To: Design
From: Engineering manager
Subject: Kick-off, weekly pill organizer

Many older customers take tablets four times a day and lose track of what they have taken. We want a weekly pill organizer: a holder with seven day boxes, one of which goes out with the user each day.

What it must do
- Hold seven days of four doses, at least 8 mL each. Tablets 2 mm thick or more must not stray between doses.
- Offer the next day's box at the same place every day, and take the used one back.
- Show from the front which day lies where. A box shows its doses unopened, and opens one dose at a time.
- Suit weak fingers: at most 3 N to take a box, and 3 to 8 N to open it, so that it stays shut in a pocket.
- Keep its boxes when carried upright.

Limits
- Holder: 130 mm wide, 50 mm deep and 145 mm high, for a bathroom cabinet.
- Day box: 120 x 40 x 20 mm.
- Empty mass: 200 g.
- Loads to take without damage: 100 N from a palm on the middle of the top, 50 N from a thumb at one end of it, 50 N from a hand gripping front and back, and 50 N from a thumb on a box lying on a table. A week's tablets weigh 150 g.
- Indoor use, washed by hand. Whatever touches tablets is food-contact grade. It need be neither child-resistant nor moisture-tight.

Business
- 200,000 organizers a year, at a factory cost of no more than 1.80 euros each.
- The maker is a plastics moulding shop. Its moulds can have straight slides but no lifters for hooks inside a closed shape. Assembly is by a few people at benches.

## Design

**What the brief comes down to**

Seven boxes of four 8 mL doses must fit a 130 x 50 mm footprint, and the next box must always be in the same spot. The user is weak-fingered, so the boxes should move themselves where they can. At 1.80 euros, with 200,000 holders and 1.4 million boxes a year, I want few shapes, all seven boxes alike, and nothing bought in.

A day box comes out at 106.7 x 34 x 16.5 mm shut. All the layouts below use that size.

**Where seven boxes can go**

| Choice | Option | Result |
|---|---|---|
| Layout | Flat, side by side | 7 x 34 = 238 mm wide; the limit is 130 |
| | On edge, like books | 7 x 16.5 = 115.5 mm, which fits, but the next day moves along the row |
| | Fixed shelves | Fits, but the next day moves, each slot needs a catch, and six shelves of 107 x 35 x 1.2 mm add about 28 g |
| | **Loose stack, drawn from the bottom** | The next day is always lowest, and gravity feeds it |
| Box lid | Press-on lid | Opens all four doses at once |
| | Four hinged flaps | Moulded-in hinges call for PP, which is hazier than SAN; four catches would have to stay clear of the next box |
| | **One sliding lid** | Uncovers the doses in turn and leaves a flat top |
| Top of holder | Snapped cap | Useful hooks under a closed top need lifters |
| | **Cemented cap** | No undercut, and it never has to come off |

**Letting one box out and holding six back**

The floor is 2 mm thick and the stack rises 7 x 16.5 = 115.5 mm above it. The exit, at the lower left, is 19.5 mm high, or 1.18 boxes. Its upper edge is at 23.6 mm, while the second box reaches from 18.5 to 35 mm, so the end wall blocks that box over 11.4 mm. The exit also cuts into front and back and bares about 19 mm of the box's sides for finger and thumb.

The exit's sill stands 4.1 - 2 = 2.1 mm above the box's underside and keeps it in when the tower is carried. To get over it, the tray's 4 mm bottom radius rides up a dished floor edge, 2.2 mm high over 4 mm (29 degrees). A much flatter ramp of that height would run under the flat of the tray.

**Taking the used box back**

With six boxes inside, the top lid lies at 2 + 99 = 101 mm. The entry, at the upper right, starts at 102.5 mm, so a returned box drops 1.5 mm behind its sill. The opening leaves 3 mm over the box's height. Just under this sill both ends of the shaft open out by 0.5 mm, and the lid's ends are bevelled underneath, so a box that lies off centre is led down.

A 16.5 mm finger opening at the upper left lets a fingertip push the top box back out. Its lower edge is 2.75 mm above that box's underside, so the wall below it stops a box coming in.

**A shaft that a core can leave**

The holder's core draws out through the top, so the shaft needs 0.5 degrees of draft. Over 124 mm this thickens front and back from 1.5 mm at the rim to 2.6 mm at the floor. I therefore set the fits low down: 0.46 mm an end at the lowest lid, and 0.47 mm a side between the front wall and three ribs on the back wall. Front-to-back play grows to about 1.5 mm a side at the rim.

A 49.5 mm wide window shows all seven fronts. The band round it stands 1.5 mm proud and is hollow behind, so the wall stays even, and it runs out at the rim so that the core can leave.

**A lid that is its own spring**

The lid lies on the tray's rim. Its skirts run along rails with 0.2 to 0.3 mm of play a side, and a bead along each skirt hooks about 0.7 mm under a step in the tray's side.

Lugs on the beads meet small upright ribs on the tray. The outer ribs overlap the lugs by 0.4 mm and hold the lid shut; the inner ones overlap by 0.25 mm and mark the first two doses. The outer ribs at the far end mark the third, and for the fourth the lid slides off. It works from either end. I estimate 4 to 7.2 N to leave the shut position, depending on friction. With 0.45 mm of overlap a PS lid would take up to 7 N, but SAN is about 15% stiffer and would reach 7 x 1.15 = 8.05 N, which is too much; at 0.4 mm it takes 8.05 x 0.4 / 0.45 = 7.2 N at most.

The cross walls end 0.4 mm under the rim. With 0.2 mm of lift in the lid, the gap is 0.6 mm at most.

**Pieces, materials and moulds**

Everything is injection moulded; the volume pays for four sets of steel moulds.

| Piece | Count | Material and reason | Mould, and what it asks |
|---|---|---|---|
| Holder | 1 | ABS: stiff, and can be cemented | Core through the top, slides to front and back for window, openings and foot rim; draft; gate in a 0.5 mm dimple under the floor |
| Cap | 1 | ABS, to bond with the holder | Two plates; draft, no undercut |
| Tray | 7 | Food-contact PP: tough and cheap | Two plates parted at the rim; sides only step inward going down; gate in an end wall, where nothing slides |
| Lid | 7 | Food-grade SAN: clear and stiff, stronger than PS and cheaper than polycarbonate | A slide from each end forms the room above the beads; 0.15 degrees of draft along it keeps the guide close |

The lid's slides cost money, but a bead low enough to be stripped off a core would hook by only about 0.25 mm. Day names are pad printed afterwards. There are no bought parts.

**Assembly**

1. Trim the gates and check the sliding edges for flash.
2. Slide a lid onto each tray until it clicks shut.
3. Run ABS cement into the cap's groove, press the cap onto the rim and let it dry away from the lids, since the solvent crazes SAN.
4. Feed seven boxes in at the entry: the last day first, then the others from the first day on.
5. Draw the lowest box and return it on top as a check, which leaves the first day lowest.

**Check against the brief**

| Target | Verdict |
|---|---|
| 7 x 4 doses of 8 mL | Met: 8.9 mL in the end compartments, 9.8 mL in the inner ones |
| 2 mm tablets stay apart | Met: gap 0.6 mm at most with the lid shut |
| Next box at the same place; used box returns | Met by the layout; the free fall is to be tested |
| Days seen from the front | Met once the names are printed, which aren't in the model yet. The lowest box shows only about 6 mm at mid-width and less toward the sides, so names must sit high, and on both long sides, as a box fits either way round |
| Doses seen unopened, one opened at a time | Met if taken in order: clear lid with a stop at each of the first three doses; compartments already opened stay open behind it |
| At most 3 N to take a box | Missed in part: about 2 N normally, but about 4 N with a full load, high friction and the box held level (estimates). The exit's sill and ramp must be lowered until this pull stays under 3 N; trials must find the height, as a lower sill holds less when carried |
| 3 to 8 N to open | To be tested; estimate 4 to 7.2 N as drawn, but 0.4 x 8 / 7.2 = 0.44 mm of overlap already takes 8 N, so the moulding tolerance must be worked in and the outer ribs' height set to suit |
| Boxes stay in when carried upright | Met at rest as drawn, with sills 2.1 and 1.5 mm above the undersides; not shown for the jolts of walking, to be tested with the lowered exit sill |
| Holder 130 x 50 x 145 mm | Met: 115.1 x 44.6 x 128 mm over the cap |
| Box 120 x 40 x 20 mm | Met: 106.7 x 34 x 16.5 mm |
| 200 g empty | Met: 172 g |
| 100 N and 50 N on the top, 50 N grip | To be tested; the foot rim keeps a thumb at the very end from tipping the tower, see below |
| 50 N on a box | To be tested; PS lids would have an estimated margin of about 1.3 against lasting damage, which is slim, as a broken lid can cut. SAN (about 70 MPa against 45) gives 1.3 x 70 / 45 = 2.0 at a higher resin price |
| Food contact, hand washing | Met by the grades and the removable lids; rinse water must be tipped out over the exit's sill |
| 1.80 euros | Not costed; resin, press time, printing and bench work must be added up before release. Served by four shapes, gravity feed and the cemented cap, while SAN lids cost more than PS |

The 6 mm foot radius alone would narrow the base to 28.5 mm front to back. With its tablets used up the tower weighs 1.7 N, so 1.7 x 14.25 / 7.4, or about 3 N, on the front edge of the cap's flat top would tip it. At the end of the top it would take 1.7 x 50.25 / 5.9, or about 14 N. A foot rim 2 mm high therefore stands round the radius and reaches out as far as the cap, 115.1 x 44.6 mm: any press straight down on the flat top falls inside the base, for about 2 g more. The rim stays below the exit's sill, clear of the box, and its top slopes outward so that the slides can leave.

These weak spots remain:
- A hard grip on front and back can pinch the stack until it is let go. Drawing a box from a tower held this way may take more than 3 N, so this stays open: the walls' bending must be worked out, and front and back stiffened or the play widened.
- The lid keeps out no moisture.

The model that follows still has the high sill. It can't be released before a full stack draws at 3 N.

design.py (build123d, millimetres) builds the pieces and their assembly, and ends with product, the parts list, where each made piece names the folder of its shop programs. Its other words: bodies: what moves as one, the first standing still; joins: how the copies of a body hold; joints: a tree, each at 0 in the pose drawn; stops: copies that meet at the end of a range; followers: pushed along until they touch; order: each copy with the way it comes from, and how far; show: about six seconds of the product at work; limbs: a latch, tab or flap that bends as part of its piece; carries: the load of its use; yearly: how many are made in a year; spec: the ratings, loads, sizes and flows of such a product.

FILE: design.py
from math import radians, tan

from build123d import *


height = 128
least_draft = 0.5
root_r = 0.3  # inside corners, broken edges and the lead-in on the holder's rim
dimple_r, dimple_h, dimple_draft = 3, 0.5, 60  # keeps a gate's stub off the holder's underside

# Holder
holder_l, holder_flat = 112.5, 89  # overall, and the straight part of front and back
holder_d = 40.5
corner_r, foot_r, edge_r = 8, 6, 0.6
foot_h, foot_in, foot_l, foot_fall = 2, 3, 5, 0.5  # the rim round the foot: its height, how far it reaches under the holder, and the slope of its top
wall = 1.5  # front and back at the rim; it thickens toward the floor
floor, ramp_l, ramp_h = 2, 4, 2.2  # the floor, and its dished edge that leads a box over the sill
band_w, band_rise, band_slant, band_blend = 62.5, 1.5, 30, 1.2
band_low, band_sag, band_r = 7, 6.5, 6
window_w, window_low, window_top, window_sag, window_draft = 49.5, 12.5, 117.5, 4.5, 2
window_top_r, window_low_r, arch_r, arch_h = 3.5, 2, 13.5, 3
port_h, port_x = 19.5, 44.4  # exit and entry: their height, and the centre of their round ends
exit_sill, entry_sill = 4.1, 102.5
flare, flare_h, flare_z = 0.5, 2.5, entry_sill - root_r  # both ends of the shaft open out just under the entry's sill and lead a falling lid in
finger_d, finger_x, finger_z = 16.5, -56, 112
rib_w = 0.8  # crest of a guide rib at its top
rib_h, rib_pitch = 0.5, 30

# Cap
cap_h, cap_over, cap_r, cap_draft = 5.2, 1.3, 1.2, 2
cap_t, cap_play = 1.8, 0.15  # the play is the cement's bond line
lip_t, lip_h, brace_pitch = 1.1, 3.2, 26  # a lip inside the holder's rim, and three braces across it
rim_z = height - cap_t

# Day box
days, doses, dose_pitch = 7, 4, 26
tray_l, tray_h, tray_end_r, tray_r, tray_draft = 105.5, 15.3, 17, 4, 1
tray_w, side_w, step_w = 31, 30.7, 28.2  # over the rails, and above and below the step
rail_h, step_z = 0.9, 6.3  # the lid runs on a rail along each rim, and hooks under the step
tray_wall, divider_t, divider_drop = 1, 0.8, 0.4  # the cross walls end under the rim, clear of the lid's nose
detent_r, detent_h, detent_z = 0.8, 0.4, 3.3  # the ribs for the first and second dose
stop_x, stop_h = 34.5, 0.55  # higher ribs hold the lid shut, and at the third dose
lid_over, lid_t, skirt_l, skirt_h, skirt_r = 0.6, 1.2, 84, 13, 0.6
lid_w, play, lift_play = 34, 0.2, 0.2
nose_l, nose_h = 0.45, 0.8  # a bevel under the lid's ends slips off sills and over cross walls
bead_t, bead_gap = 1.1, 0.45  # the skirt's lower edge is set in as a bead, this far off the tray
lead_l, lead_angle = 1.5, 15  # lead-in at each end of a bead
lug_x, lug_h, notch_play = 35.6, 0.3, 0.1  # a lug near each end of a bead meets the tray's ribs
channel_draft = 0.15  # along the lid, on polished steel
pitch, lid_l = tray_h + lid_t, tray_l + 2 * lid_over
skirt_z, bead_z, bead_y = pitch - skirt_h, step_z - lift_play, step_w / 2 + bead_gap
stop_y = step_w / 2 + stop_h - detent_r


def slope(length, angle):
    return length * tan(radians(angle))


def walls(part, axis=Axis.Z):
    """The faces that run along the axis."""
    return part.faces().filter_by(lambda face: abs(face.normal_at().dot(axis.direction)) < 1e-6)


def plan(length, width, flat, r):
    """Straight sides and arched ends."""
    x, y = flat / 2, width / 2
    with BuildSketch() as outline:
        with BuildLine():
            for side in (1, -1):
                Line((-side * x, -side * y), (side * x, -side * y))
                ThreePointArc((side * x, -side * y), (side * length / 2, 0), (side * x, side * y))
        make_face()
        fillet(outline.vertices(), r)
    return outline.sketch


def inner_plan(inset, stretch=0):
    """The holder's outline without its band, drawn in all round and stretched at both ends."""
    with BuildSketch() as outline:
        add(plan(holder_l + 2 * stretch, holder_d, holder_flat + 2 * stretch, corner_r))
        offset(amount=-inset)
    return outline.sketch


def dimple():
    """A shallow dish round a gate."""
    with BuildPart() as dish:
        with BuildSketch():
            Circle(dimple_r)
        extrude(amount=dimple_h, taper=dimple_draft)
        fillet(dish.edges().group_by(Axis.Z)[-1], 2 * dimple_h)
    return dish.part


def shield(width, low, sag, top, r):
    """Upright sides over a sagging lower edge."""
    x = width / 2
    with BuildSketch() as outline:
        with BuildLine():
            Polyline((-x, low + sag), (-x, top), (x, top), (x, low + sag))
            ThreePointArc((x, low + sag), (0, low), (-x, low + sag))
        make_face()
        fillet(outline.vertices().group_by(Axis.Y)[0], r)
    return outline.sketch


def sleeve():
    """The outside of the holder, with the band round its window."""
    front = Plane.XZ.offset(holder_d / 2)
    with BuildPart() as band:
        with BuildSketch(front):
            add(shield(band_w, band_low, band_sag, height + band_r / 2, band_r))
        extrude(amount=band_rise)
        draft(walls(band, Axis.Y), front, band_slant)
    with BuildPart() as body:
        with BuildSketch():
            add(plan(holder_l, holder_d, holder_flat, corner_r))
        extrude(amount=height + band_r)
        fillet(body.edges().group_by(Axis.Z)[0], foot_r)
        add(band.part)
        root_and_crown = body.edges(Select.LAST).filter_by_position(Axis.Z, 0, height).group_by(Axis.Y)
        fillet((root_and_crown[0] + root_and_crown[-1]).sort_by_distance((holder_l, holder_d, height)), band_blend)
        split(bisect_by=Plane.XY.offset(rim_z), keep=Keep.BOTTOM)
    return body.part


def guide_rib():
    """A low rib with 45 degree flanks, which follows the back wall and widens toward the floor."""
    with BuildPart() as rib:
        for z in (floor, height - cap_h):
            fall = slope(rim_z - z, least_draft)
            with BuildSketch(Plane.XY.offset(z)):
                with Locations((0, holder_d / 2 - wall - fall)):
                    Trapezoid(rib_w + fall + 4 * rib_h, 2 * rib_h, 45, rotation=180)
        loft(ruled=True)
    return rib.part


def storey(top, low, stretch=0):
    """The plain shaft between two heights, with the core's draft."""
    level = Plane.XY.offset(top)
    with BuildPart() as room:
        with BuildSketch(level):
            add(inner_plan(wall + slope(rim_z - top, least_draft), stretch))
        extrude(amount=low - top)
        draft(walls(room), level, -least_draft)
    return room.part


def shaft():
    """The room for the stack: wider toward the rim, and hollow behind the band."""
    rim = Plane.XY.offset(rim_z)
    with BuildPart() as hollow:
        with BuildSketch(rim):
            with Locations((0, -band_rise)):
                RectangleRounded(band_w - 1.5 * wall, holder_d - 2 * wall, wall)
        extrude(amount=floor - rim_z)
        draft(walls(hollow), rim, -least_draft)
        with BuildSketch(Plane.XZ):
            add(shield(band_w, band_low + wall, band_sag, height, band_r))
        extrude(amount=holder_d, mode=Mode.INTERSECT)
    with BuildPart() as room:
        add([storey(rim_z, flare_z, flare), storey(flare_z - flare_h, floor)])
        loft(room.faces().filter_by(Axis.Z).sort_by(Axis.Z)[1:3], ruled=True)
        bottom = room.faces().sort_by(Axis.Z)[0]
        chamfer(bottom.edges(), ramp_l, ramp_h, reference=bottom)
        fillet(room.edges().group_by(Axis.Z)[0], ramp_h)
        add(hollow.part)
        with GridLocations(rib_pitch, 0, 3, 1):
            add(guide_rib(), mode=Mode.SUBTRACT)
    return room.part


def window():
    with BuildPart() as opening:
        with BuildSketch(Plane.XZ) as outline:
            add(shield(window_w, window_low, window_sag, window_top, window_low_r))
            fillet(outline.vertices().group_by(Axis.Y)[-1], window_top_r)
            with Locations((0, window_top + arch_h - arch_r)):
                Circle(arch_r)
            fillet(outline.vertices().group_by(Axis.Y)[-1].filter_by_position(Axis.X, -arch_r, arch_r), window_low_r)
        extrude(amount=holder_d)
        draft(walls(opening, Axis.Y), Plane.XZ.offset(holder_d / 2), -window_draft)
    return opening.part


def ports():
    """Exit, entry and finger opening, drafted from the middle to front and back."""
    with BuildPart() as openings:
        with BuildSketch(Plane.XZ):
            with Locations((-port_x - port_h / 2, exit_sill + port_h / 2), (port_x + port_h / 2, entry_sill + port_h / 2)):
                SlotCenterToCenter(port_h, port_h)
            with Locations((finger_x, finger_z)):
                Circle(finger_d / 2)
        extrude(amount=holder_d, taper=-least_draft)
        mirror(about=Plane.XZ)
    return openings.part


def foot_rim():
    """A rim round the foot radius, as wide as the cap, so that a press on the top can't tip the holder."""
    with BuildPart() as rim:
        with BuildSketch():
            add(plan(holder_l + 2 * cap_over, holder_d + band_rise + 2 * cap_over, holder_flat, corner_r).moved(Pos(0, -band_rise / 2, 0)))
        extrude(amount=foot_h)
        top = rim.faces().sort_by(Axis.Z)[-1]
        chamfer(top.edges(), foot_l, foot_fall, reference=top)
        with BuildSketch():
            add(inner_plan(foot_in))
        extrude(amount=foot_h, mode=Mode.SUBTRACT)
    return rim.part


def make_holder():
    outside, openings = sleeve(), ports()
    with BuildPart() as holder:
        add(outside)
        add(openings, mode=Mode.SUBTRACT)
        fillet(new_edges(outside, openings, combined=holder.part).sort_by_distance((holder_l, holder_d, height)), edge_r)
        chamfer(holder.edges().group_by(Axis.Z)[-1], root_r)
        add([shaft(), window(), dimple()], mode=Mode.SUBTRACT)
        fillet(holder.faces().filter_by(Axis.Y).sort_by(Axis.Y)[0].inner_wires()[0].edges(), edge_r)
        add(foot_rim())
    return holder.part


def cap_plan(grow):
    """The outline of the holder's rim, grown all round."""
    with BuildSketch() as outline:
        add(sleeve().faces().sort_by(Axis.Z)[-1].moved(Pos(0, 0, -rim_z)))
        offset(amount=grow)
    return outline.sketch


def cap_room():
    """The inside of the cap: a groove between skirt and lip takes the holder's rim."""
    edge, rim = Plane.XY.offset(height - cap_h), Plane.XY.offset(rim_z)
    with BuildPart() as lip:
        with BuildSketch(rim):
            add(inner_plan(wall + root_r, flare))
            add(inner_plan(wall + root_r + lip_t, flare), mode=Mode.SUBTRACT)
            with GridLocations(brace_pitch, 0, 3, 1):
                Rectangle(lip_t, holder_d - 2 * (wall + lip_t))
        extrude(amount=-lip_h)
        draft(walls(lip), rim, -least_draft)
    with BuildPart() as room:
        with BuildSketch(edge):
            add(cap_plan(cap_play + slope(cap_h - cap_t, least_draft)))
        extrude(amount=cap_h - cap_t)
        draft(walls(room), edge, least_draft)
        add(lip.part, mode=Mode.SUBTRACT)
        fillet(room.edges().group_by(Axis.Z)[-1], root_r)
    return room.part


def make_cap():
    edge = Plane.XY.offset(height - cap_h)
    with BuildPart() as cap:
        with BuildSketch(edge):
            add(cap_plan(cap_over))
        extrude(amount=cap_h)
        draft(walls(cap), edge, cap_draft)
        fillet(cap.edges().group_by(Axis.Z)[-1], cap_r)
        add(cap_room(), mode=Mode.SUBTRACT)
    return cap.part


def tub(inset, side):
    """A tub with round ends, drawn in by inset. side: the corners of a long side, from the floor up."""
    rim = Plane.XY.offset(tray_h)
    with BuildPart() as body:
        with BuildSketch(rim):
            SlotOverall(tray_l - 2 * inset, 2 * (tray_end_r - inset))
        extrude(amount=inset - tray_h)
        draft(walls(body), rim, -tray_draft)
        fillet(body.edges().group_by(Axis.Z)[0], tray_r - inset)
        with BuildSketch(Plane.YZ) as section:
            Polygon(*side, *[(-y, z) for y, z in reversed(side)], align=None)
            fillet(section.vertices().group_by(Axis.Y)[1].sort_by(SortBy.DISTANCE)[:2], root_r)
            fillet(section.vertices().group_by(Axis.Y)[0], tray_r - inset)
        extrude(amount=tray_l, both=True, mode=Mode.INTERSECT)
    return body.part


def pockets():
    """The four compartments of a tray. Their sides follow the step, so that the wall stays even."""
    low, high, knee = step_w / 2 - tray_wall, side_w / 2 - tray_wall, step_z + root_r
    top = tray_h - divider_drop
    with BuildPart() as rooms:
        add(tub(tray_wall, [(low - slope(step_z, tray_draft), tray_wall), (low, knee),
                            (high - slope(tray_h - knee, least_draft), knee + high - low), (high, tray_h)]))
        # Cross walls
        with BuildSketch(Plane.XZ) as section:
            with Locations((0, top / 2)), GridLocations(dose_pitch, 0, doses - 1, 1):
                Trapezoid(divider_t + 2 * slope(top, least_draft), top, 90 - least_draft)
            fillet(section.vertices().group_by(Axis.Y)[-1], root_r)
        extrude(amount=tray_w, both=True, mode=Mode.SUBTRACT)
        fillet(rooms.edges(Select.NEW), root_r)
    return rooms.part


def make_tray():
    rail_z = tray_h - rail_h
    with BuildPart() as tray:
        add(tub(0, [(step_w / 2 - slope(step_z, tray_draft), 0), (step_w / 2, step_z), (side_w / 2 - slope(rail_z - step_z, least_draft), step_z),
                    (side_w / 2, rail_z - (tray_w - side_w) / 2), (tray_w / 2, rail_z), (tray_w / 2, tray_h)]))
        # Detent ribs under the steps
        for x, rise in ((dose_pitch / 2, detent_h), (stop_x, stop_h)):
            with Locations((0, 0, detent_z)), GridLocations(2 * x, step_w + 2 * (rise - detent_r), 2, 2):
                Cylinder(detent_r, step_z - detent_z, align=(Align.CENTER, Align.CENTER, Align.MIN))
                Sphere(detent_r)
        add(pockets(), mode=Mode.SUBTRACT)
    return tray.part


def channel():
    """The room between a lid's skirts, above their beads. It opens out slightly toward both ends."""
    with BuildPart() as room:
        with BuildSketch(Plane.YZ):
            with Locations((0, (bead_z + tray_h) / 2)):
                Rectangle(tray_w + 2 * play, tray_h - bead_z)
        extrude(amount=skirt_l / 2)
        draft(room.faces().filter_by(Axis.Y), Plane.YZ, -channel_draft)
        fillet(room.edges().sort_by(SortBy.LENGTH)[-4:], play)
        mirror(about=Plane.YZ)
    return room.part


def throat():
    """The room between the beads. Near each end a lug stands into it, beside a notch for the tray's outer rib."""
    with BuildPart() as room:
        with BuildSketch(Plane.XY.offset(skirt_z)):
            Rectangle(skirt_l, 2 * bead_y)
            with PolarLocations((skirt_l - lead_l) / 2, 2):
                Trapezoid(2 * (bead_y + slope(lead_l, lead_angle)), lead_l, 90 - lead_angle, rotation=90)
            with GridLocations(2 * lug_x, 2 * (bead_y - lug_h + detent_r), 2, 2):
                Circle(detent_r, mode=Mode.SUBTRACT)
            with GridLocations(2 * stop_x, 2 * stop_y, 2, 2):
                Circle(detent_r + notch_play)
        extrude(amount=bead_z - skirt_z)
    return room.part


def make_lid():
    y, jog = lid_w / 2, lid_w / 2 - bead_y - bead_t
    side = [(y - jog, skirt_z), (y - jog, bead_z - jog), (y, bead_z), (y - slope(pitch - bead_z, least_draft), pitch)]
    with BuildPart() as plate:
        with BuildSketch(Plane.XY.offset(tray_h)):
            SlotOverall(lid_l, 2 * (tray_end_r + lid_over))
        extrude(amount=lid_t)
        under = plate.faces().sort_by(Axis.Z)[0]
        chamfer(under.edges(), nose_l, nose_h, reference=under)
    with BuildPart() as lid:
        # The skirts, whose ends follow the plate's arch and so lead the box into the entry
        with BuildSketch(Plane.XZ) as outline:
            with Locations((0, pitch - skirt_h / 2)):
                Rectangle(skirt_l, skirt_h)
            fillet(outline.vertices().group_by(Axis.Y)[0], skirt_r)
        extrude(amount=lid_w, both=True)
        extrude(plate.faces().sort_by(Axis.Z)[-1], -skirt_h, mode=Mode.INTERSECT)
        add(plate.part)
        # The long sides, set in behind the beads so that the wall stays even
        with BuildSketch(Plane.YZ) as section:
            Polygon(*side, *[(-y, z) for y, z in reversed(side)], align=None)
            fillet(section.vertices().group_by(Axis.Y)[0], root_r)
            fillet(section.vertices().group_by(Axis.Y)[-3], bead_t / 2)
        extrude(amount=lid_l, both=True, mode=Mode.INTERSECT)
        fillet(lid.edges().group_by(Axis.Z)[-1], root_r)
        add([channel(), throat()], mode=Mode.SUBTRACT)
    return lid.part


stack_y, levels = -rib_h / 2, [floor + day * pitch for day in range(days)]

if __name__ == "__main__":
    holder, cap, tray, lid = make_holder(), make_cap(), make_tray(), make_lid()
    assembly = Compound(children=[
        Pos(0, 0, 0) * holder,  # Holder-1
        Pos(0, 0, 0) * cap,  # Cap-1
        *[Pos(0, stack_y, z) * tray for z in levels],  # Tray
        *[Pos(0, stack_y, z) * lid for z in levels],  # Lid
    ])

# A box leaves by tilting about its far end until it clears the sill, and sliding out.
stroke, exit_tilt, entry_tilt = 112, 1.4, 1
lid_travel = 90  # either way, until the lid is off its tray
dose_stops = [stop_x + rib for rib in (-dose_pitch / 2, dose_pitch / 2, stop_x)]  # where the trailing lugs meet a pair of ribs
heel, headroom = tray_l / 2 - tray_r, rim_z - lip_h - floor - days * pitch
up, left = [0, 0, 1], [-1, 0, 0]
middle = range(2, days)
skirts = [(f"{name} skirt {n}", n, side) for n in (1, days) for name, side in (("front", -1), ("back", 1))]


def box_joints(port, box, on, way, tilt, z, **held):
    away = stroke + lid_travel
    return [
        {"name": port, "type": "turn-slide", "on": on, "moves": f"tray {box}", "at": [-way * heel, stack_y, z + pitch],
         "axis": [way, 0, slope(1, tilt)], "about": [0, -way, 0], "range": {"turn": [0, tilt], "slide": [0, away]},
         "after": {f"{port}.turn": tilt}, "comes_out": True, **held},
        {"name": f"open {box}", "type": "slide", "on": f"tray {box}", "moves": f"lid {box}", "at": [0, stack_y, z + tray_h],
         "axis": [way, 0, 0], "range": [-lid_travel, lid_travel], "after": {f"{port}.turn": tilt, f"{port}.slide": away}, "comes_out": True,
         "holds_by": [f"front skirt {box}", f"Tray-{box}"]}]  # the back skirt holds in the same way


product = {
    "name": "Weekly pill organizer",
    "yearly": 200000,
    "pieces": {
        "Holder": {"folder": "holder", "material": "ABS", "finish": "#ecebf0 plastic"},
        "Cap": {"folder": "cap", "material": "ABS", "finish": "#ecebf0 plastic"},
        "Tray": {"folder": "tray", "material": "PP", "finish": "#8ecbea plastic"},
        "Lid": {"folder": "lid", "material": "SAN", "finish": "clear"}},
    "bodies": {
        "frame": ["Holder-1", "Cap-1"],
        "stack": [f"{piece}-{n}" for n in middle for piece in ("Tray", "Lid")],
        **{f"{piece.lower()} {n}": [f"{piece}-{n}"] for n in (1, days) for piece in ("Tray", "Lid")}},
    "joins": [
        ["Cap-1", "Holder-1", "glue"],  # ABS cement in the cap's groove
        *[[f"Lid-{n}", f"Tray-{n}", "snap"] for n in middle],  # sliding lids on round detents, which a thumb lets go
        *[[f"Tray-{n}", f"Lid-{n - 1}", "rests"] for n in middle[1:]]],
    "joints": [
        *box_joints("exit", 1, "frame", -1, exit_tilt, levels[0], holds_by="hand"),
        {"name": "drop", "type": "slide", "on": "frame", "moves": "stack", "at": [0, stack_y, levels[1]], "axis": up, "range": [-pitch, headroom]},
        *box_joints("entry", days, "stack", 1, entry_tilt, levels[-1], lifts_off=True)],  # the top box only rests on the stack
    "stops": [
        {"joint": "drop", "at": -pitch, "between": ["Tray-2", "Holder-1"]},
        {"joint": "drop", "at": headroom, "between": ["Lid-7", "Cap-1"]}],
    "limbs": [  # the plate bends with the skirts and takes most of their spread
        {"name": name, "of": f"Lid-{n}", "box": [[-lid_l / 2, min(0, side * lid_w), 0], [lid_l / 2, max(0, side * lid_w), tray_h - 0.1]],
         "at": [0, stack_y + side * (lid_w + tray_w) / 4, levels[n - 1] + tray_h], "axis": [side, 0, 0], "range": [0, 2.8]} for name, n, side in skirts],
    "followers": [
        {"joint": "drop", "between": ["Tray-2", "Lid-1"], "toward": -1},
        *[{"joint": name, "between": [name, f"Tray-{n}"], "toward": -1} for name, n, side in skirts]],
    "order": [
        {"put": ["Holder-1"]},
        {"put": ["Cap-1"], "from": up, "travel": 2 * cap_h},
        *[step for n, z in enumerate(levels, 1) for step in (
            {"group": f"box {n}", "steps": [{"put": [f"Tray-{n}"]}, {"put": [f"Lid-{n}"], "from": left, "travel": lid_l}]},
            {"put": [f"@box {n}"], "path": [[0, 0, entry_sill + 1 - z], [stroke, 0, 0]]})]],  # in at the entry, and down the shaft
    "show": [
        {"move": {"entry.turn": entry_tilt}, "seconds": 0.2},
        {"move": {"entry.slide": stroke}, "seconds": 0.9},
        {"move": {"open 7": dose_stops[1]}, "seconds": 0.7},
        {"move": {"open 7": 0}, "seconds": 0.5},
        {"move": {"entry.slide": 0}, "seconds": 0.8},
        {"move": {"entry.turn": 0}, "seconds": 0.2},
        {"move": {"exit.turn": exit_tilt}, "seconds": 0.2},
        {"move": {"exit.slide": stroke}, "seconds": 1.3},
        *[{"move": {"open 1": travel}, "seconds": 0.5} for travel in dose_stops]],
    "carries": [{"on": [f"Tray-{n}" for n in range(1, days + 1)], "newtons": 1.5}],  # a week's pills
    "spec": {"size": [115, 45, 128], "grams": 172, "loads": [
        {"on": "Cap-1", "newtons": 100, "way": [0, 0, -1], "at": [0, 0, height]},  # a hand leans on the tower
        {"on": "Cap-1", "newtons": 50, "way": [0, 0, -1], "at": [tray_l / 2, 0, height]},  # a thumb over the entry
        {"on": "Holder-1", "newtons": 50, "way": [0, -1, 0], "at": [0, holder_d / 2, height / 2]},  # the grip of a hand
        {"on": "Lid-1", "newtons": 50, "way": [0, 0, -1], "at": [dose_pitch / 2, stack_y, levels[1]]}]},  # a thumb on a box that lies on a table
}
